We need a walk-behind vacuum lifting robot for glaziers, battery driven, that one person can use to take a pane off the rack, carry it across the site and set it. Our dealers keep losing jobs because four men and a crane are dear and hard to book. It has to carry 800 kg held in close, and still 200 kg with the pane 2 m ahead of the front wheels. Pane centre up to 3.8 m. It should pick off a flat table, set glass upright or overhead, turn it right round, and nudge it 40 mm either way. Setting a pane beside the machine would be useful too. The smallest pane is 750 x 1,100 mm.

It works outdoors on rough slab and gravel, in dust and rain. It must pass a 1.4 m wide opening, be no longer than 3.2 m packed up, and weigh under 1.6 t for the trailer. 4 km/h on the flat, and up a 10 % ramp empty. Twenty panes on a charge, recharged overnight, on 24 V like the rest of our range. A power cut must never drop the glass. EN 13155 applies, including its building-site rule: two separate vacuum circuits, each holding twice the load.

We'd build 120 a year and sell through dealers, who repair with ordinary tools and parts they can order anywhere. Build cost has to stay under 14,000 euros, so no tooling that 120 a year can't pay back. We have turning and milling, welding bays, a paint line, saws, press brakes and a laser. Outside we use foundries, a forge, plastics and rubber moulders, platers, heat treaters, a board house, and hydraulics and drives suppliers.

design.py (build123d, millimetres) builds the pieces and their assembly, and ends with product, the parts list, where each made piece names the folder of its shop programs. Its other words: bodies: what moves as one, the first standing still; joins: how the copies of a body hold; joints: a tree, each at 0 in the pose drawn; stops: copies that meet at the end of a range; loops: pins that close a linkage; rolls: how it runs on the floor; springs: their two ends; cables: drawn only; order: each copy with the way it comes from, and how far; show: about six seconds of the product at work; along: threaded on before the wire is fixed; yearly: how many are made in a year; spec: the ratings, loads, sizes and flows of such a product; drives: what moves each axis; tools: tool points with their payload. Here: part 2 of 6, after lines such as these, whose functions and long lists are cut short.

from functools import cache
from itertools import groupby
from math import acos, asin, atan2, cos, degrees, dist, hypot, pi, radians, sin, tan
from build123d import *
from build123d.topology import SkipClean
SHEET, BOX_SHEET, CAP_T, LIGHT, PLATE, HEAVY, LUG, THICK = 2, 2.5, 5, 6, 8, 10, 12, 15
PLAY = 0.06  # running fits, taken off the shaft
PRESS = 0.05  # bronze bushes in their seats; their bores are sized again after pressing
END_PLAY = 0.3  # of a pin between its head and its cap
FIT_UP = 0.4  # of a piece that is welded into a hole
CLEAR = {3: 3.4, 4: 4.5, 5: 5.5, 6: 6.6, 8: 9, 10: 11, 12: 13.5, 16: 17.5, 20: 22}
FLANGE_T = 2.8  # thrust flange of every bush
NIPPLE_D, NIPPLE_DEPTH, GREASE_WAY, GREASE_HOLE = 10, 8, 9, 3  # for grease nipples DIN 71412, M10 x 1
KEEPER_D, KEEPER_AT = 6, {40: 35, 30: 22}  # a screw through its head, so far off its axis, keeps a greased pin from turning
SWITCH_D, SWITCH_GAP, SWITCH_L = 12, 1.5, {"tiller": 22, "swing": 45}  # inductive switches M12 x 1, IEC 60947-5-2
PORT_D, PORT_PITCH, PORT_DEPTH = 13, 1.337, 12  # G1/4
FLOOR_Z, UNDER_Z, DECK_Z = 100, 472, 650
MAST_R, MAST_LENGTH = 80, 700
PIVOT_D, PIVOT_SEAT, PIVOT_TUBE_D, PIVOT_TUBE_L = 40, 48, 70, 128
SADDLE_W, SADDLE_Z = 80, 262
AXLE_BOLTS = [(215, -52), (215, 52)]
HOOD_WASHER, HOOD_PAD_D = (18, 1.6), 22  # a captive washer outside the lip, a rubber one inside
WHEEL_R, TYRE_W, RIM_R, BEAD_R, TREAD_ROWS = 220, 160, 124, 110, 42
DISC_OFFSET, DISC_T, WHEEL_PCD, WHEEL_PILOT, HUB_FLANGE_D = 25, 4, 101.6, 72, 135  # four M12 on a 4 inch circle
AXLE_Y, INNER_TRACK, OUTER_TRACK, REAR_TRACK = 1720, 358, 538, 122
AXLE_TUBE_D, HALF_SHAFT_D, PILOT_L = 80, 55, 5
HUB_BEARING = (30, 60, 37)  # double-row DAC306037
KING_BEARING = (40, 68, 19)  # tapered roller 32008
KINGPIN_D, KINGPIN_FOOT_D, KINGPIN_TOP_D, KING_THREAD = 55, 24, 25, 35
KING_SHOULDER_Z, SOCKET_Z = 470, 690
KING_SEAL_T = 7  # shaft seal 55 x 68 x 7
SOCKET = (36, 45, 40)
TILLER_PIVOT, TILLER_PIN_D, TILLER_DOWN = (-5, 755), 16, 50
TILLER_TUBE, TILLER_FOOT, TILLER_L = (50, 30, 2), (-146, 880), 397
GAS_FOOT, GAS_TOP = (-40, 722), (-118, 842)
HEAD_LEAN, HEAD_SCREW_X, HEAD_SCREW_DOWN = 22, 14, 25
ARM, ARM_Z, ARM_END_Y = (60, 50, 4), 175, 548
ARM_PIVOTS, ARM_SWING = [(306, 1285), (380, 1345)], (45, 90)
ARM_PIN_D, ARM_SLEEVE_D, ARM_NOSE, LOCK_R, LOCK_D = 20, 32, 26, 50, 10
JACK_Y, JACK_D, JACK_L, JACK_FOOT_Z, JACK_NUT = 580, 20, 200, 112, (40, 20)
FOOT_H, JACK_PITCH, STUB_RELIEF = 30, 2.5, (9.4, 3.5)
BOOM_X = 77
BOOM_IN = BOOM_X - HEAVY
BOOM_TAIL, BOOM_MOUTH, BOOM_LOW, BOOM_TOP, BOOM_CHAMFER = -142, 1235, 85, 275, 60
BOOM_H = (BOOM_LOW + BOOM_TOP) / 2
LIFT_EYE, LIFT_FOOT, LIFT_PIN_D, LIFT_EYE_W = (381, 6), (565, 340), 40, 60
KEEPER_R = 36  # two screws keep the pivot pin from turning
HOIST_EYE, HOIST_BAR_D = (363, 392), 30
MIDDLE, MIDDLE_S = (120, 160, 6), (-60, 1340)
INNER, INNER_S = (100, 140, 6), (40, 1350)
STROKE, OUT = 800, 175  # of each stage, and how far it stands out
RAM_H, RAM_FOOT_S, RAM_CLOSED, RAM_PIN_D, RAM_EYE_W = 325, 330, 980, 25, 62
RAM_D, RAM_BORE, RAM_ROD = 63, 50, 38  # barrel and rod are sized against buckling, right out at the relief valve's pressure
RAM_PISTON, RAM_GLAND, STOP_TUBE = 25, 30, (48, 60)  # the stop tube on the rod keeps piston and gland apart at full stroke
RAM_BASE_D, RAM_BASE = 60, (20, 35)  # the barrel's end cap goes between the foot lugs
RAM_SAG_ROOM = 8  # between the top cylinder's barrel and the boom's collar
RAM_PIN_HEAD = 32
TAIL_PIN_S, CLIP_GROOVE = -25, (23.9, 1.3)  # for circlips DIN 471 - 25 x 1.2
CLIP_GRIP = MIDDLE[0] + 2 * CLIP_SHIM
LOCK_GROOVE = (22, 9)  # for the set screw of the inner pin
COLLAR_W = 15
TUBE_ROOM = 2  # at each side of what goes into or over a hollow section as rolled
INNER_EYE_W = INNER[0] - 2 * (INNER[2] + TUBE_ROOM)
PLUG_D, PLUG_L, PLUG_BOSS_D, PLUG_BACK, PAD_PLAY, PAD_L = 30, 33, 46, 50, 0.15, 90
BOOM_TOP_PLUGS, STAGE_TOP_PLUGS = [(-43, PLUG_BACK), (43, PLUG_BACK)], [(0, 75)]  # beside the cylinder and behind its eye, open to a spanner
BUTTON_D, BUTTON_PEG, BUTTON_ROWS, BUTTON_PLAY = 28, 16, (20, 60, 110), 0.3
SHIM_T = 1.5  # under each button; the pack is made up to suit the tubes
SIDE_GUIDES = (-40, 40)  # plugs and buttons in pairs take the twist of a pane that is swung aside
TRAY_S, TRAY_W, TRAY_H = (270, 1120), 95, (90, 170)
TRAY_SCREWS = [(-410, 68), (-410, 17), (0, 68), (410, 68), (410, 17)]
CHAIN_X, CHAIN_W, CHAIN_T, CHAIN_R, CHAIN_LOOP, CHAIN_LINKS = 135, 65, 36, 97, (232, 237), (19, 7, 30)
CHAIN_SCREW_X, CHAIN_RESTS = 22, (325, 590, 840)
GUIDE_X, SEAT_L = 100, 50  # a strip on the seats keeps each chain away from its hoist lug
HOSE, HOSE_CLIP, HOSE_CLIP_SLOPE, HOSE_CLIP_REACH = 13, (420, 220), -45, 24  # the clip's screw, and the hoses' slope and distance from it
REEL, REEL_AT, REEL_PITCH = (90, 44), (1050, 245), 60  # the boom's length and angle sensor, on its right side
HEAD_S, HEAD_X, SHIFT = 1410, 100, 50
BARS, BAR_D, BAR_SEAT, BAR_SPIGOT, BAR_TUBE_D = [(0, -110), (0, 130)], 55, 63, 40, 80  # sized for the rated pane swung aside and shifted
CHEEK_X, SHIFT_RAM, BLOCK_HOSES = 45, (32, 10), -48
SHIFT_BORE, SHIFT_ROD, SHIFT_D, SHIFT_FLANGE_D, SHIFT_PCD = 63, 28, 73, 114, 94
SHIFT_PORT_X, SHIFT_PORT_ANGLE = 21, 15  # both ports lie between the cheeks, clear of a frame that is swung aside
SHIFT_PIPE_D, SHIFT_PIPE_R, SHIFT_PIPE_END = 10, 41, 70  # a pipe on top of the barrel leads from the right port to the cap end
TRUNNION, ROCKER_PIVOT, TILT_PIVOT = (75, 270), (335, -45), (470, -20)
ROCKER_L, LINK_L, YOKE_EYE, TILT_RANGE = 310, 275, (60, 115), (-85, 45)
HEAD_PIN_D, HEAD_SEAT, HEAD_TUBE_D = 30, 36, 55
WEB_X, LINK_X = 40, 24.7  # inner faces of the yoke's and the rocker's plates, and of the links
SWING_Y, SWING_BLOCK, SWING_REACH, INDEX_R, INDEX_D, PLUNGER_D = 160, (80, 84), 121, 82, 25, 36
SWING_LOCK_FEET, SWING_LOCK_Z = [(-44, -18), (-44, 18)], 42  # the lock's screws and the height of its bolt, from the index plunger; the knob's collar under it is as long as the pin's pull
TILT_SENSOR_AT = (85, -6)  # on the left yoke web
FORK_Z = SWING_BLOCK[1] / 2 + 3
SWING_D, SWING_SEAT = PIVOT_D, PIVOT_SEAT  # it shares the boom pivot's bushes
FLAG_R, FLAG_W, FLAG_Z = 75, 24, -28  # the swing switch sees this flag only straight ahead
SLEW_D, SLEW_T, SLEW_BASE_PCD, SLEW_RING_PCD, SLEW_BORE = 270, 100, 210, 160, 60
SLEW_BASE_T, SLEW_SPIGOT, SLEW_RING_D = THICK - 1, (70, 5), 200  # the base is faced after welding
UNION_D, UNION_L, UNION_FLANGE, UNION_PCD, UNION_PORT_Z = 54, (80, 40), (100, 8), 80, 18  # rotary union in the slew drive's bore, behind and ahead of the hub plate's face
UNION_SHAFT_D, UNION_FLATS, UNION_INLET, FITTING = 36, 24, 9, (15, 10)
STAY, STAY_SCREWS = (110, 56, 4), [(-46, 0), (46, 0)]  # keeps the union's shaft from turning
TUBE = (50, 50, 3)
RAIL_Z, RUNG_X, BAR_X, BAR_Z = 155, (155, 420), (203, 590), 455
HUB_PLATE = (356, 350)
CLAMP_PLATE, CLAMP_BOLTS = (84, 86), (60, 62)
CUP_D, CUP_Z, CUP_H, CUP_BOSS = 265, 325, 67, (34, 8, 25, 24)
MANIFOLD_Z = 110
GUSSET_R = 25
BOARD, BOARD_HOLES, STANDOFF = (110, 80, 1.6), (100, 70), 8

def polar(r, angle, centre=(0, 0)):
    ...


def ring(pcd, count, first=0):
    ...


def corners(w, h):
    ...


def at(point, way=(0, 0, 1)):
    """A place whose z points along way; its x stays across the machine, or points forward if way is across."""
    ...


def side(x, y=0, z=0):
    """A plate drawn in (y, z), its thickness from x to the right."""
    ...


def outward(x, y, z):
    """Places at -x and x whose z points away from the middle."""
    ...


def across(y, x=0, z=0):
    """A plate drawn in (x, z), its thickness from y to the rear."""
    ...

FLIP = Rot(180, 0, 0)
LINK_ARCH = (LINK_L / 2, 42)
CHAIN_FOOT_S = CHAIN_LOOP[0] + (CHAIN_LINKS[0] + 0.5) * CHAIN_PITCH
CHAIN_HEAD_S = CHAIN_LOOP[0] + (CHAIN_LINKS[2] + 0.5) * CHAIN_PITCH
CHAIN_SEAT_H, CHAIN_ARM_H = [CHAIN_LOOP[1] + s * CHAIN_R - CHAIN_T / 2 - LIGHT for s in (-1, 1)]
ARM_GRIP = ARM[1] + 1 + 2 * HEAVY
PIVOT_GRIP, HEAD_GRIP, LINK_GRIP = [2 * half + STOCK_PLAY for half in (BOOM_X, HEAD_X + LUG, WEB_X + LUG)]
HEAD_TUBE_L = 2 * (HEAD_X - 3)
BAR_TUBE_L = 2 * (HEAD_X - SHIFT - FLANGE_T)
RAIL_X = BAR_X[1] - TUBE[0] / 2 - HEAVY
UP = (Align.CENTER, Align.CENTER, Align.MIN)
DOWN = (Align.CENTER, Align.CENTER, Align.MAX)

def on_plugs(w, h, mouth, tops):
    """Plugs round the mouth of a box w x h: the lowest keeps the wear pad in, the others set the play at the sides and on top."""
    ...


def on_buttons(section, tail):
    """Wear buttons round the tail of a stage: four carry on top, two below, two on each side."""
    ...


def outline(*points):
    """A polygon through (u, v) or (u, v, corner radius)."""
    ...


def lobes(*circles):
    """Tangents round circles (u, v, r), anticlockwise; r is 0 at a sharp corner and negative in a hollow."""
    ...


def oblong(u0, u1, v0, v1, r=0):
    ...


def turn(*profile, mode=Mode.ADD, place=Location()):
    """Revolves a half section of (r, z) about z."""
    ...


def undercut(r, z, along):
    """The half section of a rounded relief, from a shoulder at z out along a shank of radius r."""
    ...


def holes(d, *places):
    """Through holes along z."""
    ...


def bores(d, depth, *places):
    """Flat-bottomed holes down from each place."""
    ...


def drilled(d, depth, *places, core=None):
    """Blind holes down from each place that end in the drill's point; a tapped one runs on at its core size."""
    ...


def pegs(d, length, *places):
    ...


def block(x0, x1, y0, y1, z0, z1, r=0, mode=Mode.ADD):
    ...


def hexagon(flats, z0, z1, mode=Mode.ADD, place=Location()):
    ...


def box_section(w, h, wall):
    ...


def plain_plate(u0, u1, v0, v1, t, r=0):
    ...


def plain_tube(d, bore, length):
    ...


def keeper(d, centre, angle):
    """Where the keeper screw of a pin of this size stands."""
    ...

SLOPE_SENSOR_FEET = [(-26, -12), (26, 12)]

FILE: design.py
# ================================================================ stabilisers
def stabiliser_arm(pivot_y):
    """Along z from its pivot to its free end."""
    top = ARM[1] / 2
    with BuildPart() as arm:
        extrude(Pos(0, 0, -ARM_NOSE) * box_section(*ARM), ARM_NOSE + pivot_y - ARM_END_Y)
        for d, z in ((ARM_SLEEVE_D + 0.25, 0), (LOCK_D + 0.5, LOCK_R), (CLEAR[JACK_D], pivot_y - JACK_Y)):
            bores(d, ARM[1], at((0, top, z), (0, 1, 0)))
    return arm.part


def make_inner_arm():
    return stabiliser_arm(ARM_PIVOTS[0][1])


def make_outer_arm():
    return stabiliser_arm(ARM_PIVOTS[1][1])


def make_arm_sleeve():
    return plain_tube(ARM_SLEEVE_D, ARM_PIN_D, ARM[1])


def make_arm_end():
    return plain_plate(1 - ARM[0] / 2, ARM[0] / 2 - 1, 1 - ARM[1] / 2, ARM[1] / 2 - 1, 4, 7)


def make_jack_nut():
    return plain_tube(JACK_NUT[0], JACK_D, JACK_NUT[1])


def make_jack_screw():
    """M20, with an M12 stub for the foot and one for the handwheel."""
    r, (neck, width) = JACK_D / 2, STUB_RELIEF
    end = [(0, -16), (4.8, -16), (6, -14.8), (6, -width), (neck / 2, -width), (neck / 2, 0), (r - 1.6, 0), (r, 1.6)]
    with BuildPart() as screw:
        turn(*end, *[(x, JACK_L - z) for x, z in end[::-1]])
    return screw.part


# ================================================================ boom
WELD_ROOT = 3.4  # the three plates round the boom's tail stop this short of their corners
BOOM_SIZE = (2 * BOOM_X, BOOM_TOP - BOOM_LOW)
TRAY_MID = sum(TRAY_S) / 2
REEL_SCREWS = [(REEL_AT[0] + s * REEL_PITCH / 2, REEL_AT[1] - REEL[0] / 2 - 12) for s in (-1, 1)]


def make_boom_side():
    with BuildPart() as plate:
        extrude(lobes((BOOM_TAIL, BOOM_LOW, 0), (0, 0, MAST_R), (135, 22, -40), (265, 22, -40), (*LIFT_EYE, 44), (465, BOOM_LOW, 0), (BOOM_MOUTH, BOOM_LOW, 0), (BOOM_MOUTH, BOOM_TOP, 0),
                      (BOOM_TAIL + BOOM_CHAMFER, BOOM_TOP, 0), (BOOM_TAIL, BOOM_TOP - BOOM_CHAMFER, 0)), HEAVY)
        holes(PIVOT_D, (0, 0))
        holes(LIFT_PIN_D, LIFT_EYE)
        holes(8, *ring(2 * KEEPER_R, 2))
        holes(6, *[(TRAY_MID + s, TRAY_H[0] + h) for s, h in TRAY_SCREWS], *REEL_SCREWS, HOSE_CLIP)
        holes(KEEPER_D, keeper(LIFT_PIN_D, LIFT_EYE, 180))
        holes(PLUG_D + 1, *[(BOOM_MOUTH - PLUG_BACK, BOOM_H + h) for h in SIDE_GUIDES])
    return plate.part


def make_boom_top():
    with BuildPart() as plate:
        extrude(oblong(-BOOM_IN, BOOM_IN, BOOM_TAIL + BOOM_CHAMFER + WELD_ROOT, BOOM_MOUTH), PLATE)
        holes(PLUG_D + 1, *[(x, BOOM_MOUTH - back) for x, back in BOOM_TOP_PLUGS])
    return plate.part


def make_boom_bottom():
    with BuildPart() as plate:
        extrude(oblong(-BOOM_IN, BOOM_IN, BOOM_TAIL, BOOM_MOUTH), PLATE)
        holes(PLUG_D + 1, (0, BOOM_MOUTH - PLUG_BACK))
    return plate.part


def make_boom_back():
    return plain_plate(-BOOM_IN, BOOM_IN, BOOM_LOW + PLATE, BOOM_TOP - BOOM_CHAMFER - WELD_ROOT, PLATE)


def make_boom_bevel():
    return plain_plate(-BOOM_IN, BOOM_IN, WELD_ROOT, hypot(BOOM_CHAMFER, BOOM_CHAMFER) - WELD_ROOT, PLATE)


def collar(w, h, r, room):
    with BuildPart() as plate:
        extrude(oblong(-w / 2 - COLLAR_W, w / 2 + COLLAR_W, -h / 2 - COLLAR_W, h / 2 + COLLAR_W, COLLAR_W), LUG)
        extrude(oblong(-w / 2 - room, w / 2 + room, -h / 2 - room, h / 2 + room, r), LUG, mode=Mode.SUBTRACT)
    return plate.part


def make_boom_collar():
    with BuildPart() as plate:
        add(collar(*BOOM_SIZE, 0.5, FIT_UP / 2))
        holes(RAM_D + 2 * RAM_SAG_ROOM, (0, RAM_H - BOOM_H))  # a hollow under the top cylinder
    return plate.part


def make_stage_collar():
    """Four nibs centre it on the tube, and are ground back if the tube is full."""
    (w, h, wall), nib = MIDDLE, 6
    x, y = [size / 2 + nib for size in (w, h)]
    with BuildPart() as plate:
        add(collar(w, h, 2 * wall, TUBE_ROOM))
        pegs(2 * nib, LUG, (-x, 0), (x, 0), (0, -y), (0, y))
    return plate.part


def hoist_lug(access):
    s, _ = HOIST_EYE
    with BuildPart() as plate:
        extrude(lobes((s - 78, BOOM_TOP - 30, 4), (s + 50, BOOM_TOP - 30, 4), (s + 50, BOOM_TOP + 25, 4), (*HOIST_EYE, 36)), HEAVY)
        holes(HOIST_BAR_D + FIT_UP, HOIST_EYE)
        holes(access, (RAM_FOOT_S, RAM_H))
    return plate.part


def make_left_hoist_lug():
    return hoist_lug(RAM_PIN_HEAD + 2)  # passes the cylinder's pin


def make_right_hoist_lug():
    return hoist_lug(16)  # passes the pin's screw


def make_hoist_bar():
    with BuildPart() as bar:
        Cylinder(HOIST_BAR_D / 2, 2 * (BOOM_X + HEAVY), align=UP)
    return bar.part


def ram_lug(*foot):
    with BuildPart() as plate:
        extrude(lobes(*foot, (0, 0, 26)), LUG)
        holes(RAM_PIN_D, (0, 0))
    return plate.part


def make_ram_foot_lug():
    low = BOOM_TOP - RAM_H
    return ram_lug((-55, low, 0), (55, low, 0))


def make_ram_eye_lug():
    """Leans over the stage's collar; its hollow back clears the cylinder's gland and the top plug's spanner."""
    low = BOOM_H + MIDDLE[1] / 2 - RAM_H
    return ram_lug((-58, -22, -30), (-64, low, 0), (16, low, 0), (30, -42, -14))


def make_plug_boss():
    return plain_tube(PLUG_BOSS_D, PLUG_D, HEAVY)


def make_wear_plug():
    """M30 x 1.5, set with a pin spanner and held by a lock nut."""
    r = PLUG_D / 2
    with BuildPart() as plug:
        turn((0, 0), (r - 1, 0), (r, 1), (r, PLUG_L - 1), (r - 1, PLUG_L), (0, PLUG_L))
        drilled(5, 6, Pos(-8, 0, PLUG_L), Pos(8, 0, PLUG_L))
    return plug.part


def wear_pad(width, gap):
    """Carries a stage under both its webs; it slides out of the mouth once its plug is backed off."""
    with BuildPart() as pad:
        extrude(oblong(-width / 2, width / 2, -PAD_L / 2, PAD_L / 2, 3), gap - PAD_PLAY)
        holes(PLUG_D + 0.5, (0, 0))
    return pad.part


def make_boom_wear_pad():
    return wear_pad(2 * BOOM_IN - 0.6, (BOOM_SIZE[1] - MIDDLE[1]) / 2 - PLATE)


def make_stage_wear_pad():
    return wear_pad(MIDDLE[0] - 4 * MIDDLE[2], (MIDDLE[1] - INNER[1]) / 2 - MIDDLE[2])


def wear_button(gap):
    r, peg, h = BUTTON_D / 2, (BUTTON_PEG + 0.1) / 2, gap - BUTTON_PLAY - SHIM_T
    with BuildPart() as button:
        turn((0, -6), (peg - 0.5, -6), (peg, -5.5), (peg, 0), (r, 0), (r, h - 0.5), (r - 0.5, h), (0, h))
    return button.part


def make_middle_wear_button():
    return wear_button(BOOM_IN - MIDDLE[0] / 2)


def make_inner_wear_button():
    return wear_button((MIDDLE[0] - INNER[0]) / 2 - MIDDLE[2])


def make_middle_boom():
    """Along y, about the boom's pivot when it is drawn in."""
    w, h, wall = MIDDLE
    with BuildPart() as tube:
        extrude(across(MIDDLE_S[1], 0, BOOM_H) * box_section(*MIDDLE), MIDDLE_S[1] - MIDDLE_S[0])
        bores(RAM_PIN_D, w, side(w / 2, TAIL_PIN_S, BOOM_H))
        bores(BUTTON_PEG, wall, *on_buttons(MIDDLE, MIDDLE_S[0]))
        bores(PLUG_D + 1, wall, *on_plugs(w, h, MIDDLE_S[1], STAGE_TOP_PLUGS))
    return tube.part


def make_inner_boom():
    w, h, wall = INNER
    with BuildPart() as tube:
        extrude(across(INNER_S[1], 0, BOOM_H) * box_section(*INNER), INNER_S[1] - INNER_S[0])
        bores(RAM_PIN_D, w, side(w / 2, TAIL_PIN_S + RAM_CLOSED, BOOM_H))
        bores(CLEAR[10], wall, (0, TAIL_PIN_S + RAM_CLOSED, BOOM_H + h / 2))  # passes the pin's set screw
        bores(BUTTON_PEG, wall, *on_buttons(INNER, INNER_S[0]))
    return tube.part


def make_chain_tray():
    """Along y, about its middle; the small holes in the outer wall pass the key."""
    t, w, h, half = SHEET, TRAY_W, TRAY_H[1] - TRAY_H[0], (TRAY_S[1] - TRAY_S[0]) / 2
    with BuildPart() as tray:
        extrude(Plane.XZ * outline((0, h), (0, 0, 2 * t), (w, 0, 2 * t), (w, h), (w - t, h), (w - t, t, t), (t, t, t), (t, h)), half, both=True)
        bores(CLEAR[6], w, *[side(w, s, z) for s, z in TRAY_SCREWS])
    return tray.part


def make_chain_seat():
    """Bridges the tray: the hoses come forward under it, and the chain lies on it. The foremost one holds the chain's fixed end."""
    with BuildPart() as seat:
        extrude(oblong(BOOM_X + SHEET, BOOM_X + TRAY_W - SHEET, -SEAT_L / 2, SEAT_L / 2), LIGHT)
        holes(6, *[(CHAIN_X + x, 0) for x in (-CHAIN_SCREW_X, CHAIN_SCREW_X)])
    return seat.part


def make_chain_guide():
    """With the tray's outer wall it makes the chain's trough; its hole passes the key."""
    s, h = TRAY_SCREWS[2]
    with BuildPart() as guide:
        extrude(oblong(CHAIN_RESTS[0] - SEAT_L / 2, CHAIN_FOOT_S + SEAT_L / 4, CHAIN_SEAT_H + LIGHT, TRAY_H[1], 5), SHEET)
        holes(CLEAR[6], (TRAY_MID + s, TRAY_H[0] + h))
    return guide.part


def make_chain_arm():
    """Reaches back from the side-shift block to the chain's moving end."""
    root, near, far = INNER_S[1] + LUG - 2, CHAIN_X - CHAIN_W / 2, CHAIN_X + CHAIN_W / 2
    end = CHAIN_HEAD_S - 2 * OUT
    with BuildPart() as arm:
        extrude(outline((INNER[0] / 2 + 5, root), (INNER[0] / 2 + 5, root - 25), (near, root - 60, 10), (near, end - 20, 5), (far, end - 20, 5), (far, root - 30, 20), (far - 30, root, 10)), LIGHT)
        holes(6, *[(CHAIN_X + x, end) for x in (-CHAIN_SCREW_X, CHAIN_SCREW_X)])
    return arm.part


# ================================================================ head
BLOCK_BACK = INNER_S[1] + LUG - HEAD_S
SHIFT_PIPE = polar(SHIFT_PIPE_R, 90, SHIFT_RAM)


def make_block_back():
    x = INNER[0] / 2 + 5
    with BuildPart() as plate:
        extrude(oblong(-x, x, BARS[0][1] - 35, BARS[1][1] + 35, 4), LUG)
        holes(34, (0, BLOCK_HOSES))  # hoses of the inner cylinder
    return plate.part


def make_block_cheek():
    r, notch = BAR_TUBE_D / 2 + LUG, SHIFT_PIPE_D / 2 + 1.5
    with BuildPart() as plate:
        extrude(lobes((BLOCK_BACK, BARS[0][1] - 35, 0), (*BARS[0], r), (*SHIFT_RAM, SHIFT_FLANGE_D / 2 + 5), (*BARS[1], r), (BLOCK_BACK, BARS[1][1] + 35, 0)), LUG)
        holes(BAR_TUBE_D + FIT_UP, *BARS)
        holes(SHIFT_D + 1, SHIFT_RAM)
        extrude(lobes((*SHIFT_RAM, notch), (*SHIFT_PIPE, notch)), LUG, mode=Mode.SUBTRACT)  # passes the side-shift cylinder's pipe
        holes(10, *[polar(SHIFT_PCD / 2, 45 + 90 * k, SHIFT_RAM) for k in range(4)])
    return plate.part


BAR_NIPPLE = at((0, BAR_TUBE_D / 2, BAR_TUBE_L / 2), (0, 1, 0))


def make_bar_tube():
    """The room between its two bushes holds the grease."""
    with BuildPart() as tube:
        add(plain_tube(BAR_TUBE_D, BAR_SEAT, BAR_TUBE_L))
        bores(NIPPLE_D, BAR_TUBE_D / 2, BAR_NIPPLE)
    return tube.part


def make_guide_bar():
    r, spigot, end = (BAR_D - PLAY - 0.04) / 2, (BAR_SPIGOT - PLAY) / 2, HEAD_X + LUG - 1
    half = [(r, HEAD_X - 1), (r - 1, HEAD_X), *undercut(spigot, HEAD_X, 1), (spigot, end - 1), (spigot - 1, end), (0, end)]
    with BuildPart() as bar:
        turn(*half, *[(x, -z, *corner) for x, z, *corner in half[::-1]])
        drilled(12, 32, Pos(0, 0, end), Pos(0, 0, -end) * FLIP, core=10.2)
    return bar.part


def head_plate(shift_hole):
    """The hollows of its lower edge pass the slew motor and the slew screws when the frame is swung aside and tilted down."""
    with BuildPart() as plate:
        extrude(lobes((*BARS[0], 46), (258, -104, -50), (*ROCKER_PIVOT, 42), (420, -125, -62), (*TILT_PIVOT, 44), (395, 250, -130), (*TRUNNION, 46), (*BARS[1], 46)), LUG)
        holes(BAR_SPIGOT, *BARS)
        holes(HEAD_PIN_D, ROCKER_PIVOT, TILT_PIVOT)
        holes(HEAD_SEAT, TRUNNION)
        holes(shift_hole, SHIFT_RAM)
    return plate.part


def make_left_head_plate():
    return head_plate(CLEAR[20])


def make_right_head_plate():
    with BuildPart() as plate:
        add(head_plate(SHIFT_FLANGE_D + 6))  # passes the side-shift cylinder
        holes(KEEPER_D, *[keeper(HEAD_PIN_D, pin, 90) for pin in (ROCKER_PIVOT, TILT_PIVOT)])
    return plate.part


def make_head_tube():
    return plain_tube(HEAD_TUBE_D, HEAD_SEAT, HEAD_TUBE_L)


def make_rocker_plate():
    with BuildPart() as plate:
        extrude(lobes((0, 0, 40), (ROCKER_L, 0, 32)), LUG)
        holes(HEAD_TUBE_D + FIT_UP, (0, 0))
        holes(HEAD_PIN_D, (ROCKER_L, 0))
        holes(KEEPER_D, keeper(HEAD_PIN_D, (ROCKER_L, 0), 180))
    return plate.part


def make_link_plate():
    """Arched, as it wraps round the yoke."""
    with BuildPart() as plate:
        with BuildSketch():
            SlotArc(Edge.make_three_point_arc((0, 0), LINK_ARCH, (LINK_L, 0)), 66)
        extrude(amount=LUG)
        holes(HEAD_SEAT, (0, 0), (LINK_L, 0))
    return plate.part


def make_link_spacer():
    return plain_tube(42, 32, 2 * LINK_X)


def make_yoke_web():
    low, high, end = -SWING_BLOCK[1] / 2, SWING_BLOCK[1] / 2 - LUG, SWING_Y + 20
    with BuildPart() as plate:
        extrude(lobes((0, 0, -low), (end, low, 0), (end, high, 0), (YOKE_EYE[0] + 47, high + 15, -15), (*YOKE_EYE, 32)), LUG)
        holes(HEAD_TUBE_D + FIT_UP, (0, 0))
        holes(HEAD_PIN_D, YOKE_EYE)
        holes(KEEPER_D, keeper(HEAD_PIN_D, YOKE_EYE, 270))
        holes(5, *[(TILT_SENSOR_AT[0] + u, TILT_SENSOR_AT[1] - v) for u, v in SLOPE_SENSOR_FEET])  # the left one carries the tilt sensor
    return plate.part


def make_swing_block():
    with BuildPart() as swing:
        Box(SWING_BLOCK[0], SWING_BLOCK[0], SWING_BLOCK[1])
        holes(SWING_SEAT, (0, 0))
    return swing.part


def make_index_plate():
    """It reaches back along the whole block and lies on both webs, so that the side holes have enough plate behind them."""
    half, r = (SWING_BLOCK[0] + FIT_UP) / 2, INDEX_R + 30
    with BuildPart() as plate:
        Cylinder(r, LUG, align=UP)
        block(-r, r, -r, -SWING_BLOCK[0] / 2, 0, LUG, mode=Mode.SUBTRACT)
        block(-half, half, -r, half, 0, LUG, 0.5, mode=Mode.SUBTRACT)
        holes(INDEX_D + 0.2, *[polar(INDEX_R, angle) for angle in range(0, 181, 45)])
    return plate.part


def make_swing_flag():
    return plain_plate(-FLAG_W / 2, FLAG_W / 2, SWING_BLOCK[0] / 2, FLAG_R + FLAG_W / 2, LIGHT)


def fork_plate():
    with BuildPart() as plate:
        extrude(lobes((0, 0, 46), (70, SWING_REACH, 0), (-70, SWING_REACH, 0)), THICK)
        holes(SWING_D, (0, 0))
    return plate.part


def make_lower_fork():
    with BuildPart() as plate:
        add(fork_plate())
        holes(SWITCH_D, (0, FLAG_R))
    return plate.part


def make_upper_fork():
    with BuildPart() as plate:
        add(fork_plate())
        holes(PLUNGER_D, (0, INDEX_R))
        holes(5, *[(x, INDEX_R + y) for x, y in SWING_LOCK_FEET])
        holes(KEEPER_D, keeper(SWING_D, (0, 0), 0))
    return plate.part


def make_slew_base():
    with BuildPart() as plate:
        Cylinder(SLEW_BASE_PCD / 2 + 20, SLEW_BASE_T, align=UP)
        holes(CLEAR[12], *ring(SLEW_BASE_PCD, 8, 22.5))
        holes(8, *ring(SLEW_BASE_PCD, 4))  # hold it while it is faced
        holes(SLEW_SPIGOT[0], (0, 0))
        holes(6, *STAY_SCREWS)
    return plate.part


def make_union_stay():
    """Its window takes the flats of the union's shaft, and lets it float along them."""
    w, h, t = STAY
    x, y = (UNION_FLATS + 0.2) / 2, UNION_SHAFT_D / 2 + 2
    with BuildPart() as stay:
        extrude(oblong(-w / 2, w / 2, -h / 2, h / 2, 8), t)
        block(-x, x, -y, y, 0, t, 3, mode=Mode.SUBTRACT)
        holes(CLEAR[6], *STAY_SCREWS)
    return stay.part


# ================================================================ suction frame
def frame_tube(z0, z1, cups=()):
    with BuildPart() as tube:
        extrude(Pos(0, 0, z0) * box_section(*TUBE), z1 - z0)
        for z in cups:
            bores(CUP_BOSS[2], TUBE[2], at((0, TUBE[1] / 2, z), (0, 1, 0)))
        if not cups:
            bores(5, TUBE[2], at((0, TUBE[1] / 2, 0), (0, 1, 0)))  # vent
    return tube.part


def make_rail():
    return frame_tube(-RAIL_X, RAIL_X)


def make_rung():
    return frame_tube(TUBE[0] / 2 - RAIL_Z, RAIL_Z - TUBE[0] / 2)


def make_cup_stub():
    return frame_tube(RAIL_Z + TUBE[0] / 2, BAR_Z - 4, [CUP_Z])


def make_cup_bar():
    return frame_tube(4 - BAR_Z, BAR_Z - 4, [-CUP_Z, CUP_Z])


def make_bar_end():
    half = TUBE[0] / 2 - 1
    return plain_plate(-half, half, -half, half, 4, 5)


def make_cup_boss():
    d, h, spigot, depth = CUP_BOSS
    with BuildPart() as boss:
        turn((8, -depth), (spigot / 2 - 1, -depth), (spigot / 2 - 0.1, 0.9 - depth), (spigot / 2 - 0.1, 0), (d / 2, 0), (d / 2, h), (8, h))
    return boss.part


def make_frame_gusset():
    leg = GUSSET_R + 3
    with BuildPart() as gusset:
        extrude(oblong(0, leg, 0, leg), LIGHT)
        extrude(Pos(leg, leg) * oblong(-GUSSET_R, GUSSET_R + 1, -GUSSET_R, GUSSET_R + 1, GUSSET_R), LIGHT, mode=Mode.SUBTRACT)
    return gusset.part


def make_hub_plate():
    """Its recess, milled after welding, seats and centres the slew ring."""
    w, h = HUB_PLATE
    with BuildPart() as plate:
        extrude(oblong(-w / 2, w / 2, -h / 2, h / 2, 10), LUG)
        bores(SLEW_RING_D + 0.2, LUG - HEAVY, (0, 0, LUG))
        holes(CLEAR[12], *ring(SLEW_RING_PCD, 8, 22.5))
        holes(SLEW_BORE, (0, 0))
        holes(5, *[(x, z) for x in (-40, 40) for z in (-MANIFOLD_Z, MANIFOLD_Z)], *ring(UNION_PCD, 4, 45))
    return plate.part


def clamp_plate(d):
    w, h = CLAMP_PLATE
    with BuildPart() as plate:
        extrude(oblong(-w / 2, w / 2, -h / 2, h / 2, 8), HEAVY)
        holes(d, *corners(*CLAMP_BOLTS))
    return plate.part


def make_rail_flange():
    return clamp_plate(8)


def make_clamp_plate():
    return clamp_plate(CLEAR[8])


# ================================================================ pins, caps, bushes
def headed_pin(d, grip, head=None):
    """Its head bears at z = 0; a cap is screwed to its far end."""
    r, length, head = (d - PLAY) / 2, grip + END_PLAY, head or d + 10
    with BuildPart() as pin:
        turn((0, CAP_T), (head / 2 - 1, CAP_T), (head / 2, CAP_T - 1), (head / 2, 0), *undercut(r, 0, -1), (r, 1 - length), (r - 1, -length), (0, -length))
        drilled(8, 18, Pos(0, 0, -length) * FLIP, core=6.8)
    return pin.part

GREASE_HOLES = {  # how far under its head a pin lets grease out: between two bushes, or into a bush's groove
    "Pivot pin": [BOOM_X - 12],
    "Lift pin": [BOOM_X],
    "Swing pin": [FORK_Z + THICK],
    "Head pin": [55],
    "Link pin": [WEB_X + LUG + s * (LINK_X + LUG / 2) for s in (-1, 1)],
}


def greased_pin(name, d, grip, keepers=None, screw=KEEPER_D):
    """A nipple in its head feeds it, and screws through its head keep it from turning."""
    keepers = keepers or [keeper(d, (0, 0), 0)]
    with BuildPart() as pin:
        add(headed_pin(d, grip, 2 * (hypot(*keepers[0]) + screw + 1)))
        holes(CLEAR[screw], *keepers)
        drilled(GREASE_WAY, CAP_T + max(GREASE_HOLES[name]) + 2, Pos(0, 0, CAP_T))
        bores(NIPPLE_D, NIPPLE_DEPTH, (0, 0, CAP_T))
        bores(GREASE_HOLE, d / 2, *[side(d / 2, 0, -depth) for depth in GREASE_HOLES[name]])
    return pin.part


def make_pivot_pin():
    return greased_pin("Pivot pin", PIVOT_D, PIVOT_GRIP, ring(2 * KEEPER_R, 2), 8)


def make_lift_pin():
    return greased_pin("Lift pin", LIFT_PIN_D, PIVOT_GRIP)


def make_ram_pin():
    return headed_pin(RAM_PIN_D, RAM_EYE_W + 1 + 2 * LUG, RAM_PIN_HEAD)


def make_head_pin():
    return greased_pin("Head pin", HEAD_PIN_D, HEAD_GRIP)


def make_link_pin():
    return greased_pin("Link pin", HEAD_PIN_D, LINK_GRIP)


def make_swing_pin():
    return greased_pin("Swing pin", SWING_D, 2 * (FORK_Z + THICK))


def make_arm_pin():
    return headed_pin(ARM_PIN_D, ARM_GRIP)


def make_tiller_pin():
    return headed_pin(TILLER_PIN_D, TILLER_TUBE[0] + 2 * LIGHT)


def clip_groove(grip):
    return grip / 2 + 0.1, grip / 2 + 0.1 + CLIP_GROOVE[1]


def clip_pin(grip):
    r, root, (near, far) = (RAM_PIN_D - PLAY) / 2, CLIP_GROOVE[0] / 2, clip_groove(grip)
    half = [(r, near), (root, near), (root, far), (r, far), (r, far + 1.4), (r - 0.5, far + 1.9), (0, far + 1.9)]
    with BuildPart() as pin:
        turn(*half, *[(x, -h) for x, h in half[::-1]])
    return pin.part


def make_middle_pin():
    return clip_pin(CLIP_GRIP)


def make_inner_pin():
    """Stays inside the tube's faces, as it slides into the middle boom; a set screw in the cylinder's eye holds it by its groove."""
    r, end, (root, width) = (RAM_PIN_D - PLAY) / 2, INNER[0] / 2 - 0.5, LOCK_GROOVE
    half = [(root / 2, width / 2), (r, width / 2), (r, end - 0.5), (r - 0.5, end), (0, end)]
    with BuildPart() as pin:
        turn(*half, *[(x, -z) for x, z in half[::-1]])
    return pin.part


def make_large_cap():
    return plain_tube(54, CLEAR[8], CAP_T)


def make_medium_cap():
    return plain_tube(40, CLEAR[8], CAP_T)


def make_small_cap():
    return plain_tube(28, CLEAR[8], CAP_T)


def bush(bore, seat, length):
    """Its flange stands on z = 0."""
    r, out, flange = bore / 2, (seat + PRESS) / 2, seat / 2 + 6
    with BuildPart() as sleeve:
        turn((r, -length), (out - 0.5, -length), (out, 1 - length), (out, 0), (flange, 0), (flange, FLANGE_T), (r + 0.5, FLANGE_T), (r, FLANGE_T - 0.5))
    return sleeve.part


def make_pivot_bush():
    return bush(PIVOT_D, PIVOT_SEAT, 40)


def make_bar_bush():
    return bush(BAR_D, BAR_SEAT, 42)


def make_head_bush():
    return bush(HEAD_PIN_D, HEAD_SEAT, 28)


GREASE_GROOVE = (HEAD_PIN_D + 1.6, 2)


def make_link_bush():
    d, width = GREASE_GROOVE
    with BuildPart() as sleeve:
        add(bush(HEAD_PIN_D, HEAD_SEAT, LUG - 0.2))
        bores(d, width, (0, 0, (width - LUG) / 2))
    return sleeve.part


def make_vacuum_board():
    w, h, t = BOARD
    with BuildPart() as board:
        extrude(oblong(-w / 2, w / 2, -h / 2, h / 2), t)
        holes(3.2, *corners(*BOARD_HOLES))
    return board.part


# ================================================================ standard parts
CAP_HEADS = {3: (5.5, 2.5), 5: (8.5, 4), 6: (10, 5), 8: (13, 6), 10: (16, 8), 12: (18, 10)}  # head, key
BUTTON_HEADS = {5: (9.5, 2.75, 3), 6: (10.5, 3.3, 4), 8: (14, 4.4, 5)}  # head, height, key


@cache
def cap_screw(d, length):
    head, key = CAP_HEADS[d]
    with BuildPart() as screw:
        turn((0, -length), (d / 2, -length), (d / 2, 0), (head / 2, 0), (head / 2, 0.9 * d), (head / 2 - 0.1 * d, d), (0, d))
        hexagon(key, 0.45 * d, d, Mode.SUBTRACT)
    return screw.part


@cache
def button_screw(d, length):
    head, h, key = BUTTON_HEADS[d]
    with BuildPart() as screw:
        turn((0, -length), (d / 2, -length), (d / 2, 0), (head / 2, 0), (head / 2, 0.15 * h), (0.42 * head, 0.62 * h), (0.24 * head, h), (0, h))
        hexagon(key, 0.35 * h, h, Mode.SUBTRACT)
    return screw.part


def make_hood_screw():
    """Its captive washer bears at z = 0."""
    d, t = HOOD_WASHER
    with BuildPart() as screw:
        pegs(d, t, (0, 0))
        add(Pos(0, 0, t) * button_screw(6, 16))
    return screw.part


def make_charger_stud():
    with BuildPart() as stud:
        turn((0, -50), (3.4, -50), (4, -49.4), (4, 0), (0, 0))
    return stud.part


def make_set_screw():
    with BuildPart() as screw:
        turn((0, -12), (2.75, -12), (4, -10.75), (4, 0), (0, 0))
        hexagon(4, -5, 0, Mode.SUBTRACT)
    return screw.part


def make_housing_screw():
    with BuildPart() as screw:
        turn((0, -20), (5, -20), (5, -6.2), (11.2, 0), (0, 0))
        hexagon(6, -3.5, 0, Mode.SUBTRACT)
    return screw.part


def make_wheel_bolt():
    with BuildPart() as bolt:
        hexagon(18, 0, 7.5)
        Cylinder(6, 16, align=DOWN)
    return bolt.part


def nut(d, flats, h, collar_h=0):
    with BuildPart() as piece:
        hexagon(flats, 0, h)
        if collar_h:
            pegs(flats - 2, collar_h, (0, 0, h))
        holes(d, (0, 0))
    return piece.part


def spring_pin(d, length):
    """Its slot is closed, as fitted."""
    r, lead = d / 2, d / 10
    with BuildPart() as pin:
        turn((0.6 * r, 0), (r - lead, 0), (r, lead), (r, length - lead), (r - lead, length), (0.6 * r, length))
    return pin.part


def make_drive_rivet():
    with BuildPart() as rivet:
        turn((0, -6), (1.2, -6), (1.5, -5.5), (1.5, 0), (2.6, 0), (2.3, 1), (1.2, 1.8), (0, 1.9))
    return rivet.part


def make_grease_nipple():
    with BuildPart() as nipple:
        hexagon(11, 0, 4)
        turn((0, -5.5), (NIPPLE_D / 2, -5.5), (NIPPLE_D / 2, 0), (4, 4), (2.4, 7.5), (3.25, 9.5), (2.2, 12.5), (0, 12.5))
    return nipple.part


def make_kingpin_seal():
    shaft, outside = KINGPIN_D / 2, KING_BEARING[1] / 2
    with BuildPart() as seal:
        turn((shaft + 0.6, 0), (outside, 0), (outside, KING_SEAL_T), (outside - 1.5, KING_SEAL_T), (outside - 1.5, 1.5), (shaft + 2.5, 1.5), (shaft + 2.5, 5.5), (shaft + 1, 5.5), (shaft, 4))
    return seal.part


def circlip(inside, outside, t):
    with BuildPart() as clip:
        Cylinder(outside / 2, t, align=UP)
        holes(inside, (0, 0))
        block(0, outside, -2.5, 2.5, 0, t, mode=Mode.SUBTRACT)
    return clip.part


def make_bearing_cone():
    bore, _, width = KING_BEARING
    with BuildPart() as cone:
        turn((bore / 2, 0), (26.5, 0), (26.5, 2.5), (31.5, 4.5), (28, width - 1), (24, width - 1), (24, width), (bore / 2, width))
    return cone.part


def make_bearing_cup():
    _, outside, width = KING_BEARING
    with BuildPart() as cup:
        turn((31.53, 4.5), (outside / 2, 4.5), (outside / 2, width), (28.03, width), (28.03, width - 1))
    return cup.part


RACE = [(22.5, 0), (22.5, 6), (25, 8), (25, 12), (22.5, 14), (22.5, 23), (25, 25), (25, 29), (22.5, 31), (22.5, HUB_BEARING[2])]  # both rows of balls


def make_hub_bearing_inner():
    bore, _, width = HUB_BEARING
    with BuildPart() as race:
        turn((bore / 2, width), (bore / 2, 0), *RACE)
    return race.part


def make_hub_bearing_outer():
    _, outside, width = HUB_BEARING
    with BuildPart() as race:
        turn((outside / 2, width), (outside / 2, 0), *[(r + 0.05, z) for r, z in RACE])
    return race.part


def slotted_nut(d, outside, h):
    with BuildPart() as lock:
        Cylinder(outside / 2, h, align=UP)
        holes(d, (0, 0))
        with PolarLocations(outside / 2, 4):
            Box(4, 5, h, align=UP, mode=Mode.SUBTRACT)
    return lock.part


# ================================================================ wheels and transaxle
def make_tyre():
    half = [(BEAD_R, 66), (RIM_R + 1, 66), (RIM_R + 3, 73), (165, TYRE_W / 2 + 2, 60), (WHEEL_R - 5, 74, 22), (WHEEL_R, 28, 100)]
    floor = [(150, 90), (193, 90), (WHEEL_R - 7, 47)]
    air = [(BEAD_R, 52), (135, 58), (170, 68, 30), (WHEEL_R - 16, 56, 20)]
    wave = [(-9, -85), (4, -47), (-7, -18), (7, 18), (-4, 47), (9, 85)]
    whole = lambda points: [*points, *[(p[0], -p[1], *p[2:]) for p in points[::-1]]]
    with BuildPart() as groove:
        extrude(side(190) * outline(*[(u - 2.2, z) for u, z in wave], *[(u + 2.2, z) for u, z in wave[::-1]]), 40)
        turn(*whole(floor), mode=Mode.SUBTRACT)
    with BuildPart() as tyre:
        turn(*whole(half))
        turn(*whole(air), mode=Mode.SUBTRACT)
        for z in (-47, -18, 18, 47):
            turn((WHEEL_R - 9, z - 2), (WHEEL_R + 1, z - 2), (WHEEL_R + 1, z + 2), (WHEEL_R - 9, z + 2), mode=Mode.SUBTRACT)
    with SkipClean():
        return tyre.part.cut(*[groove.part.rotate(Axis.Z, 360 * (k + 0.5) / TREAD_ROWS) for k in range(TREAD_ROWS)])


def make_rim():
    seat, face, r = -DISC_OFFSET, DISC_T - DISC_OFFSET, BEAD_R
    with BuildPart() as valve:
        turn((0, 0), (6, 0), (6, 6), (4, 9), (4, 22), (4.8, 22), (4.8, 32), (0, 32))
    with BuildPart() as rim:
        turn((WHEEL_PILOT / 2, seat), (r - 17, seat), (r - 17, -36), (r - 3, -46), (r - 3, -69, 5), (RIM_R, -70), (RIM_R, -66), (r, -66), (r, -44), (r - 14, -34), (r - 14, 14), (r, 30), (r, 66), (RIM_R, 66),
             (RIM_R, 70), (r - 3, 69, 5), (r - 3, 31, 8), (r - 17, 15, 8), (r - 17, face, 6), (WHEEL_PILOT / 2, face))
        holes(CLEAR[12], *ring(WHEEL_PCD, 4))
        add(Rot(0, 0, 20) * Pos(r - 8.5, 0, 22.5) * Rot(0, -49, 0) * valve.part)
    return rim.part


AXLE_END, AXLE_MOTOR = 315, (-105, 85)
AXLE_PADS = [(s * x, y) for s in (-1, 1) for x, y in AXLE_BOLTS]


def make_transaxle():
    pad = SADDLE_Z - WHEEL_R
    with BuildPart() as axle:
        pegs(AXLE_TUBE_D, 2 * AXLE_END, side(-AXLE_END))
        extrude(side(40) * lobes((0, 0, 95), (*AXLE_MOTOR, 76)), 110)
        pegs(135, 170, side(-130, *AXLE_MOTOR))
        pegs(110, 40, side(-170, *AXLE_MOTOR))
        block(-90, -20, AXLE_MOTOR[0] - 25, AXLE_MOTOR[0] + 25, AXLE_MOTOR[1] + 55, AXLE_MOTOR[1] + 90, 5)
        for x in (-AXLE_BOLTS[0][0], AXLE_BOLTS[0][0]):
            block(x - 28, x + 28, -68, 68, pad - 26, pad, 8)
        bores(12, 26, *[(x, y, pad) for x, y in AXLE_PADS])
        bores(HALF_SHAFT_D, 100, *outward(AXLE_END, 0, 0))
    return axle.part


def make_half_shaft():
    """Its pilot reaches through the inner wheel into the spacer."""
    face, r, pilot = INNER_TRACK - DISC_OFFSET - AXLE_END, (HALF_SHAFT_D - PLAY) / 2, (WHEEL_PILOT - 0.2) / 2
    end = face + DISC_T + PILOT_L
    with BuildPart() as shaft:
        turn((0, -100), (r, -100), (r, face - LUG, 5), (HUB_FLANGE_D / 2, face - LUG), (HUB_FLANGE_D / 2, face), (pilot, face), (pilot, end - 1), (pilot - 1, end), (0, end))
        holes(12, *ring(WHEEL_PCD, 4))
    return shaft.part


# ================================================================ tiller parts
def make_kingpin_boot():
    """Its collar is stretched over the kingpin."""
    h, collar_r = SOCKET_Z - DECK_Z - 3, KING_THREAD / 2 - 1
    ribs = [(42 - 2.5 * k - 5 * (k % 2), h * k / 8) for k in range(9)]
    ribs = [(max(r + 1.2 * k, 30), z) for k, (r, z) in enumerate(ribs)]
    with BuildPart() as boot:
        turn(*ribs, (collar_r, h), (collar_r, h - 3), *[(r - 2.5, z) for r, z in ribs[-2::-1]])
    return boot.part


GRIP_D, GRIP_AXIS, HOUSING_X, HOUSING_BACK = 32, (-10, 182), 44, -25
NOSE, NOSE_R, NOSE_ARC = (25, 140), 90, (74, 123.75)
UPRIGHT = Rot(-HEAD_LEAN, 0, 0)
HEAD_SCREWS = [at((s * HEAD_SCREW_X, TILLER_TUBE[1] / 2, -HEAD_SCREW_DOWN), (0, 1, 0)) for s in (-1, 1)]


def nose_arc(r):
    return [polar(r, angle, NOSE) for angle in (NOSE_ARC[0], sum(NOSE_ARC) / 2, NOSE_ARC[1])]


@cache
def make_tiller_head():
    """Housing, both loop grips, and the spigot that goes into the tube."""
    y, z = GRIP_AXIS
    w, depth, wall = TILLER_TUBE
    front, top, back = nose_arc(NOSE_R)
    with BuildPart() as shell:
        with BuildSketch(Plane.YZ):
            with BuildLine():
                ThreePointArc(front, top, back)
                Polyline(back, (back[0], 30), (26, 18), (front[0], 95), front)
            make_face()
        extrude(amount=HOUSING_X, both=True)
        fillet(shell.edges().filter_by(Axis.X, reverse=True), 6)
    with BuildPart() as grip:
        with BuildLine(Plane.XZ.offset(-y)) as path:
            FilletPolyline((30, z), (160, z - 8), (203, 125), (158, 60), (20, 42), radius=42)
        sweep(Plane(path.line @ 0, z_dir=path.line % 0) * Face(Wire.make_circle(GRIP_D / 2)), path.line)
    with BuildPart() as web:
        extrude(across(y + 14) * outline((30, 42), (150, 60), (162, 82), (64, 114, 50), (30, 160)), 28)
        fillet(web.edges().filter_by(Axis.Y, reverse=True), 5)
    with BuildPart() as neck:
        block(-w / 2, w / 2, -depth / 2, depth / 2, 0, 45, 4)
        block(wall + 0.2 - w / 2, w / 2 - wall - 0.2, wall + 0.2 - depth / 2, depth / 2 - wall - 0.2, -45, 0, 3)
        bores(6, 18, *HEAD_SCREWS)
    with BuildPart() as head:
        add([shell.part, UPRIGHT * neck.part, *[piece for half in (grip.part, web.part) for piece in (half, half.mirror(Plane.YZ))]])
        bores(7, 8, *[across(y - GRIP_D / 2, s * 131, 76) for s in (-1, 1)], *[across(HOUSING_BACK - 1, s * 22, 203) for s in (-1, 1)])
    return head.part


def make_belly_button():
    inside, outside = nose_arc(NOSE_R), nose_arc(NOSE_R + 13)
    with BuildPart() as cap:
        with BuildSketch(Plane.YZ):
            with BuildLine():
                ThreePointArc(*inside)
                Line(inside[2], outside[2])
                ThreePointArc(*outside[::-1])
                Line(outside[0], inside[0])
            make_face()
        extrude(amount=HOUSING_X - 5, both=True)
        fillet(cap.faces().filter_by(GeomType.CYLINDER).sort_by(SortBy.AREA)[-1].edges(), 9)
    return cap.part


def make_horn_button():
    with BuildPart() as button:
        extrude(across(nose_arc(NOSE_R)[2][0]) * oblong(4 - HOUSING_X, HOUSING_X - 4, 169, 191, 4), 5)
        fillet(button.edges().group_by(Axis.Y)[0], 2)
        add(make_tiller_head(), mode=Mode.SUBTRACT)
    return button.part


def make_right_throttle():
    """A butterfly that turns on the grip."""
    y, z = GRIP_AXIS
    with BuildPart() as paddle:
        extrude(side(HOUSING_X + 0.5) * lobes((y + 57, z + 24, 9), (y + 24, z + 46, -22), (y - 8, z + 20, 9), (y + 1, z - 6, 23), (y + 22, z - 2, 20)), 32)
        fillet(paddle.edges().filter_by(Axis.X, reverse=True), 4)
        add(make_tiller_head(), mode=Mode.SUBTRACT)
    return paddle.part


def make_left_throttle():
    with BuildPart() as paddle:
        add(make_right_throttle().mirror(Plane.YZ))
    return paddle.part


def make_tiller_box():
    """The key switch and battery gauge sit in it."""
    with BuildPart() as box:
        extrude(side(-37) * outline((HOUSING_BACK + 5, 166), (-64, 160), (-27, 8), (14, 8), (14, 40)), 74)
        fillet(box.edges(), 2.5)
        extrude(Pos(0, -45, 162.6) * Rot(8, 0, 0) * oblong(-28, 28, -12, 12, 3), 1.5, both=True, mode=Mode.SUBTRACT)  # the gauge's window
        add(make_tiller_head(), mode=Mode.SUBTRACT)
    return box.part


def make_cable_clamp():
    """Grips the tiller's cable inside the tube."""
    with BuildPart() as clamp:
        block(-9, 9, 0, 22, -6, 6, 2)
        holes(8, (0, 15))
        bores(5, 9, across(0))
    return clamp.part


def eye(d, bore, width):
    pegs(d, width, side(-width / 2))
    bores(bore, width, side(width / 2))


GAS_L = dist(GAS_FOOT, GAS_TOP)


def make_gas_spring():
    with BuildPart() as spring:
        pegs(8, GAS_L, (0, 0))
        pegs(18, 80, (0, 0, 10))
        eye(14, 8.1, TILLER_TUBE[0] - 1)
        pegs(14, SOCKET[0] - 1, side((1 - SOCKET[0]) / 2, 0, GAS_L))
        bores(8.1, SOCKET[0], side(SOCKET[0] / 2, 0, GAS_L))
    return spring.part


# ================================================================ stabiliser parts
def make_handwheel():
    with BuildPart() as wheel:
        with Locations((0, 0, 18)):
            Torus(26, 5)
        pegs(24, 18, (0, 0))
        with PolarLocations(17, 3):
            with Locations((0, 0, 16)):
                Box(16, 7, 4)
        holes(12, (0, 0))
    return wheel.part


def make_jack_foot():
    with BuildPart() as foot:
        turn((0, 8 - FOOT_H), (33, 8 - FOOT_H), (32, 12 - FOOT_H), (13, -6), (13, 0), (6, 0), (6, -18), (0, -18))
    return foot.part


def make_foot_pad():
    with BuildPart() as pad:
        turn((0, -FOOT_H), (34, -FOOT_H, 2), (34, 8 - FOOT_H, 2), (0, 8 - FOOT_H))
    return pad.part


def make_lock_pin():
    with BuildPart() as pin:
        turn((0, -89), (4, -89), (LOCK_D / 2, -87), (LOCK_D / 2, 0), (7, 0), (7, 3), (5, 5), (9, 10, 1), (8, 13), (0, 13))
    return pin.part


# ================================================================ hydraulic cylinders: barrel from its pin along z, rod from its eye back
def barrel(d, bore, rod, start, end, room):
    turn((0, start), (d / 2, start), (d / 2, end - 25), (d / 2 + 1.5, end - 25), (d / 2 + 1.5, end), (rod / 2 + 0.03, end), (rod / 2 + 0.03, room[1]), (bore / 2, room[1]), (bore / 2, room[0]), (0, room[0]))


def piston_rod(bore, rod, piston, reach, front=0):
    turn((0, -reach), (bore / 2 - 0.03, -reach), (bore / 2 - 0.03, piston - reach), (rod / 2, piston - reach), (rod / 2, front), (0, front))


def holding_valve(r, z, pipe_end):
    """The valve block on the barrel, and the pipe to its rod end."""
    block(-20, 20, -r - 24, 4 - r, z, z + 55, 3)
    pegs(10, pipe_end - z - 50, (0, -r - 9, z + 50))
    block(-10, 10, -r - 17, 2 - r, pipe_end - 10, pipe_end + 10, 2)


LIFT_CLOSED, LIFT_ROOM = 720, (70, 595)
SENSOR_PORTS = [at((-20, 58, z), (-1, 0, 0)) for z in (143, 172)]  # piston side and rod side


def make_lift_cylinder():
    with BuildPart() as cylinder:
        barrel(92, 80, 45, 33, 640, LIFT_ROOM)
        add(plain_valve(46, 130, 590))
        bores(PORT_D, PORT_DEPTH, *SENSOR_PORTS)
        eye(72, LIFT_PIN_D, LIFT_EYE_W)
    return cylinder.part


def plain_valve(r, z, pipe_end):
    with BuildPart() as valve:
        holding_valve(r, z, pipe_end)
    return valve.part.rotate(Axis.Z, 180)


def make_lift_rod():
    with BuildPart() as rod:
        piston_rod(80, 45, 45, LIFT_CLOSED - LIFT_ROOM[0], -62)
    return rod.part


LIFT_NIPPLE = across(-36)


def make_lift_rod_eye():
    with BuildPart() as end:
        pegs(54, 42, (0, 0, -62))
        eye(72, LIFT_PIN_D, LIFT_EYE_W)
        bores(NIPPLE_D, NIPPLE_DEPTH, LIFT_NIPPLE)
    return end.part


RAM_ROOM, RAM_VALVE_Z, INNER_VALVE_Z = (RAM_BASE[1], RAM_BASE[1] + STROKE + RAM_PISTON + STOP_TUBE[1]), 320, 150
RAM_PORTS = [across(-54, 0, RAM_VALVE_Z + z) for z in (12, 43)]


def telescope_barrel(eye_w, valve_z):
    base, outside, bore, gland = RAM_BASE_D / 2, RAM_D / 2, RAM_BORE / 2, (RAM_ROD + PLAY) / 2
    (floor, top), end = RAM_ROOM, RAM_ROOM[1] + RAM_GLAND
    with BuildPart() as cylinder:
        turn((0, RAM_BASE[0]), (base, RAM_BASE[0]), (base, floor), (outside, floor), (outside, end), (gland, end), (gland, top), (bore, top), (bore, floor), (0, floor))
        holding_valve(base, valve_z, top - STOP_TUBE[1] / 2)
        eye(48, RAM_PIN_D, eye_w)
    return cylinder.part


def make_telescope_cylinder():
    with BuildPart() as cylinder:
        add(telescope_barrel(RAM_EYE_W, RAM_VALVE_Z))
        bores(PORT_D, PORT_DEPTH, *RAM_PORTS)
    return cylinder.part


def make_telescope_rod(eye_w=RAM_EYE_W):
    reach = RAM_CLOSED - RAM_ROOM[0]
    with BuildPart() as rod:
        piston_rod(RAM_BORE, RAM_ROD, RAM_PISTON, reach, -14)
        pegs(*STOP_TUBE, (0, 0, RAM_PISTON - reach))
        eye(48, RAM_PIN_D, eye_w)
    return rod.part


SET_SCREW = at((0, LOCK_GROOVE[0] / 2 + 12, 0), (0, 1, 0))


def make_inner_cylinder():
    with BuildPart() as cylinder:
        add(telescope_barrel(INNER_EYE_W, INNER_VALVE_Z))
        bores(8, 14, SET_SCREW * Pos(0, 0, 2))
    return cylinder.part


def make_inner_rod():
    return make_telescope_rod(INNER_EYE_W)


TILT_CLOSED, TILT_ROOM, TILT_PORT_Z = 120, (-365, 20), (-375, -400)
TRUNNION_NIPPLES, EYE_NIPPLE = outward(HEAD_X + LUG, 0, 0), across(-28)
TILT_PORTS = [side(20, -54, z) for z in TILT_PORT_Z]


def make_tilt_cylinder():
    with BuildPart() as cylinder:
        pegs(48, 2 * (HEAD_X - 3), side(3 - HEAD_X))
        pegs(HEAD_PIN_D - PLAY, 2 * (HEAD_X + LUG), side(-HEAD_X - LUG))
        pegs(100, 56, (0, 0, -28))
        bores(80, 60, (0, 0, 30))
        barrel(82, 70, 35, -425, 55, TILT_ROOM)
        holding_valve(41, -415, -60)
        bores(NIPPLE_D, NIPPLE_DEPTH, *TRUNNION_NIPPLES)
        bores(PORT_D, PORT_DEPTH, *TILT_PORTS)
    return cylinder.part


def make_tilt_rod():
    with BuildPart() as rod:
        piston_rod(70, 35, 35, TILT_CLOSED - TILT_ROOM[0], -17)
        eye(56, HEAD_PIN_D, 2 * LINK_X - 1)
        bores(NIPPLE_D, NIPPLE_DEPTH, EYE_NIPPLE)
    return rod.part


def make_shift_cylinder():
    outside, bore, gland = SHIFT_D / 2, SHIFT_BORE / 2, (SHIFT_ROD + PLAY) / 2
    with BuildPart() as cylinder:
        pegs(SHIFT_FLANGE_D, LUG, (0, 0, -LUG))
        holes(SHIFT_BORE + 4, (0, 0))
        holes(CLEAR[10], *ring(SHIFT_PCD, 4, 45))
        turn((0, -80), (outside, -80), (outside, 2 * CHEEK_X), (gland, 2 * CHEEK_X), (gland, 70), (bore, 70), (bore, -50), (0, -50))
        pegs(SHIFT_PIPE_D, SHIFT_PIPE_END + CHEEK_X - SHIFT_PORT_X + SHIFT_PIPE_D / 2, (0, -SHIFT_PIPE_R, -SHIFT_PIPE_END))
    return cylinder.part


def make_shift_rod():
    with BuildPart() as rod:
        piston_rod(SHIFT_BORE, SHIFT_ROD, 20, HEAD_X + CHEEK_X)
        pegs(20, LUG + 28, (0, 0))
    return rod.part
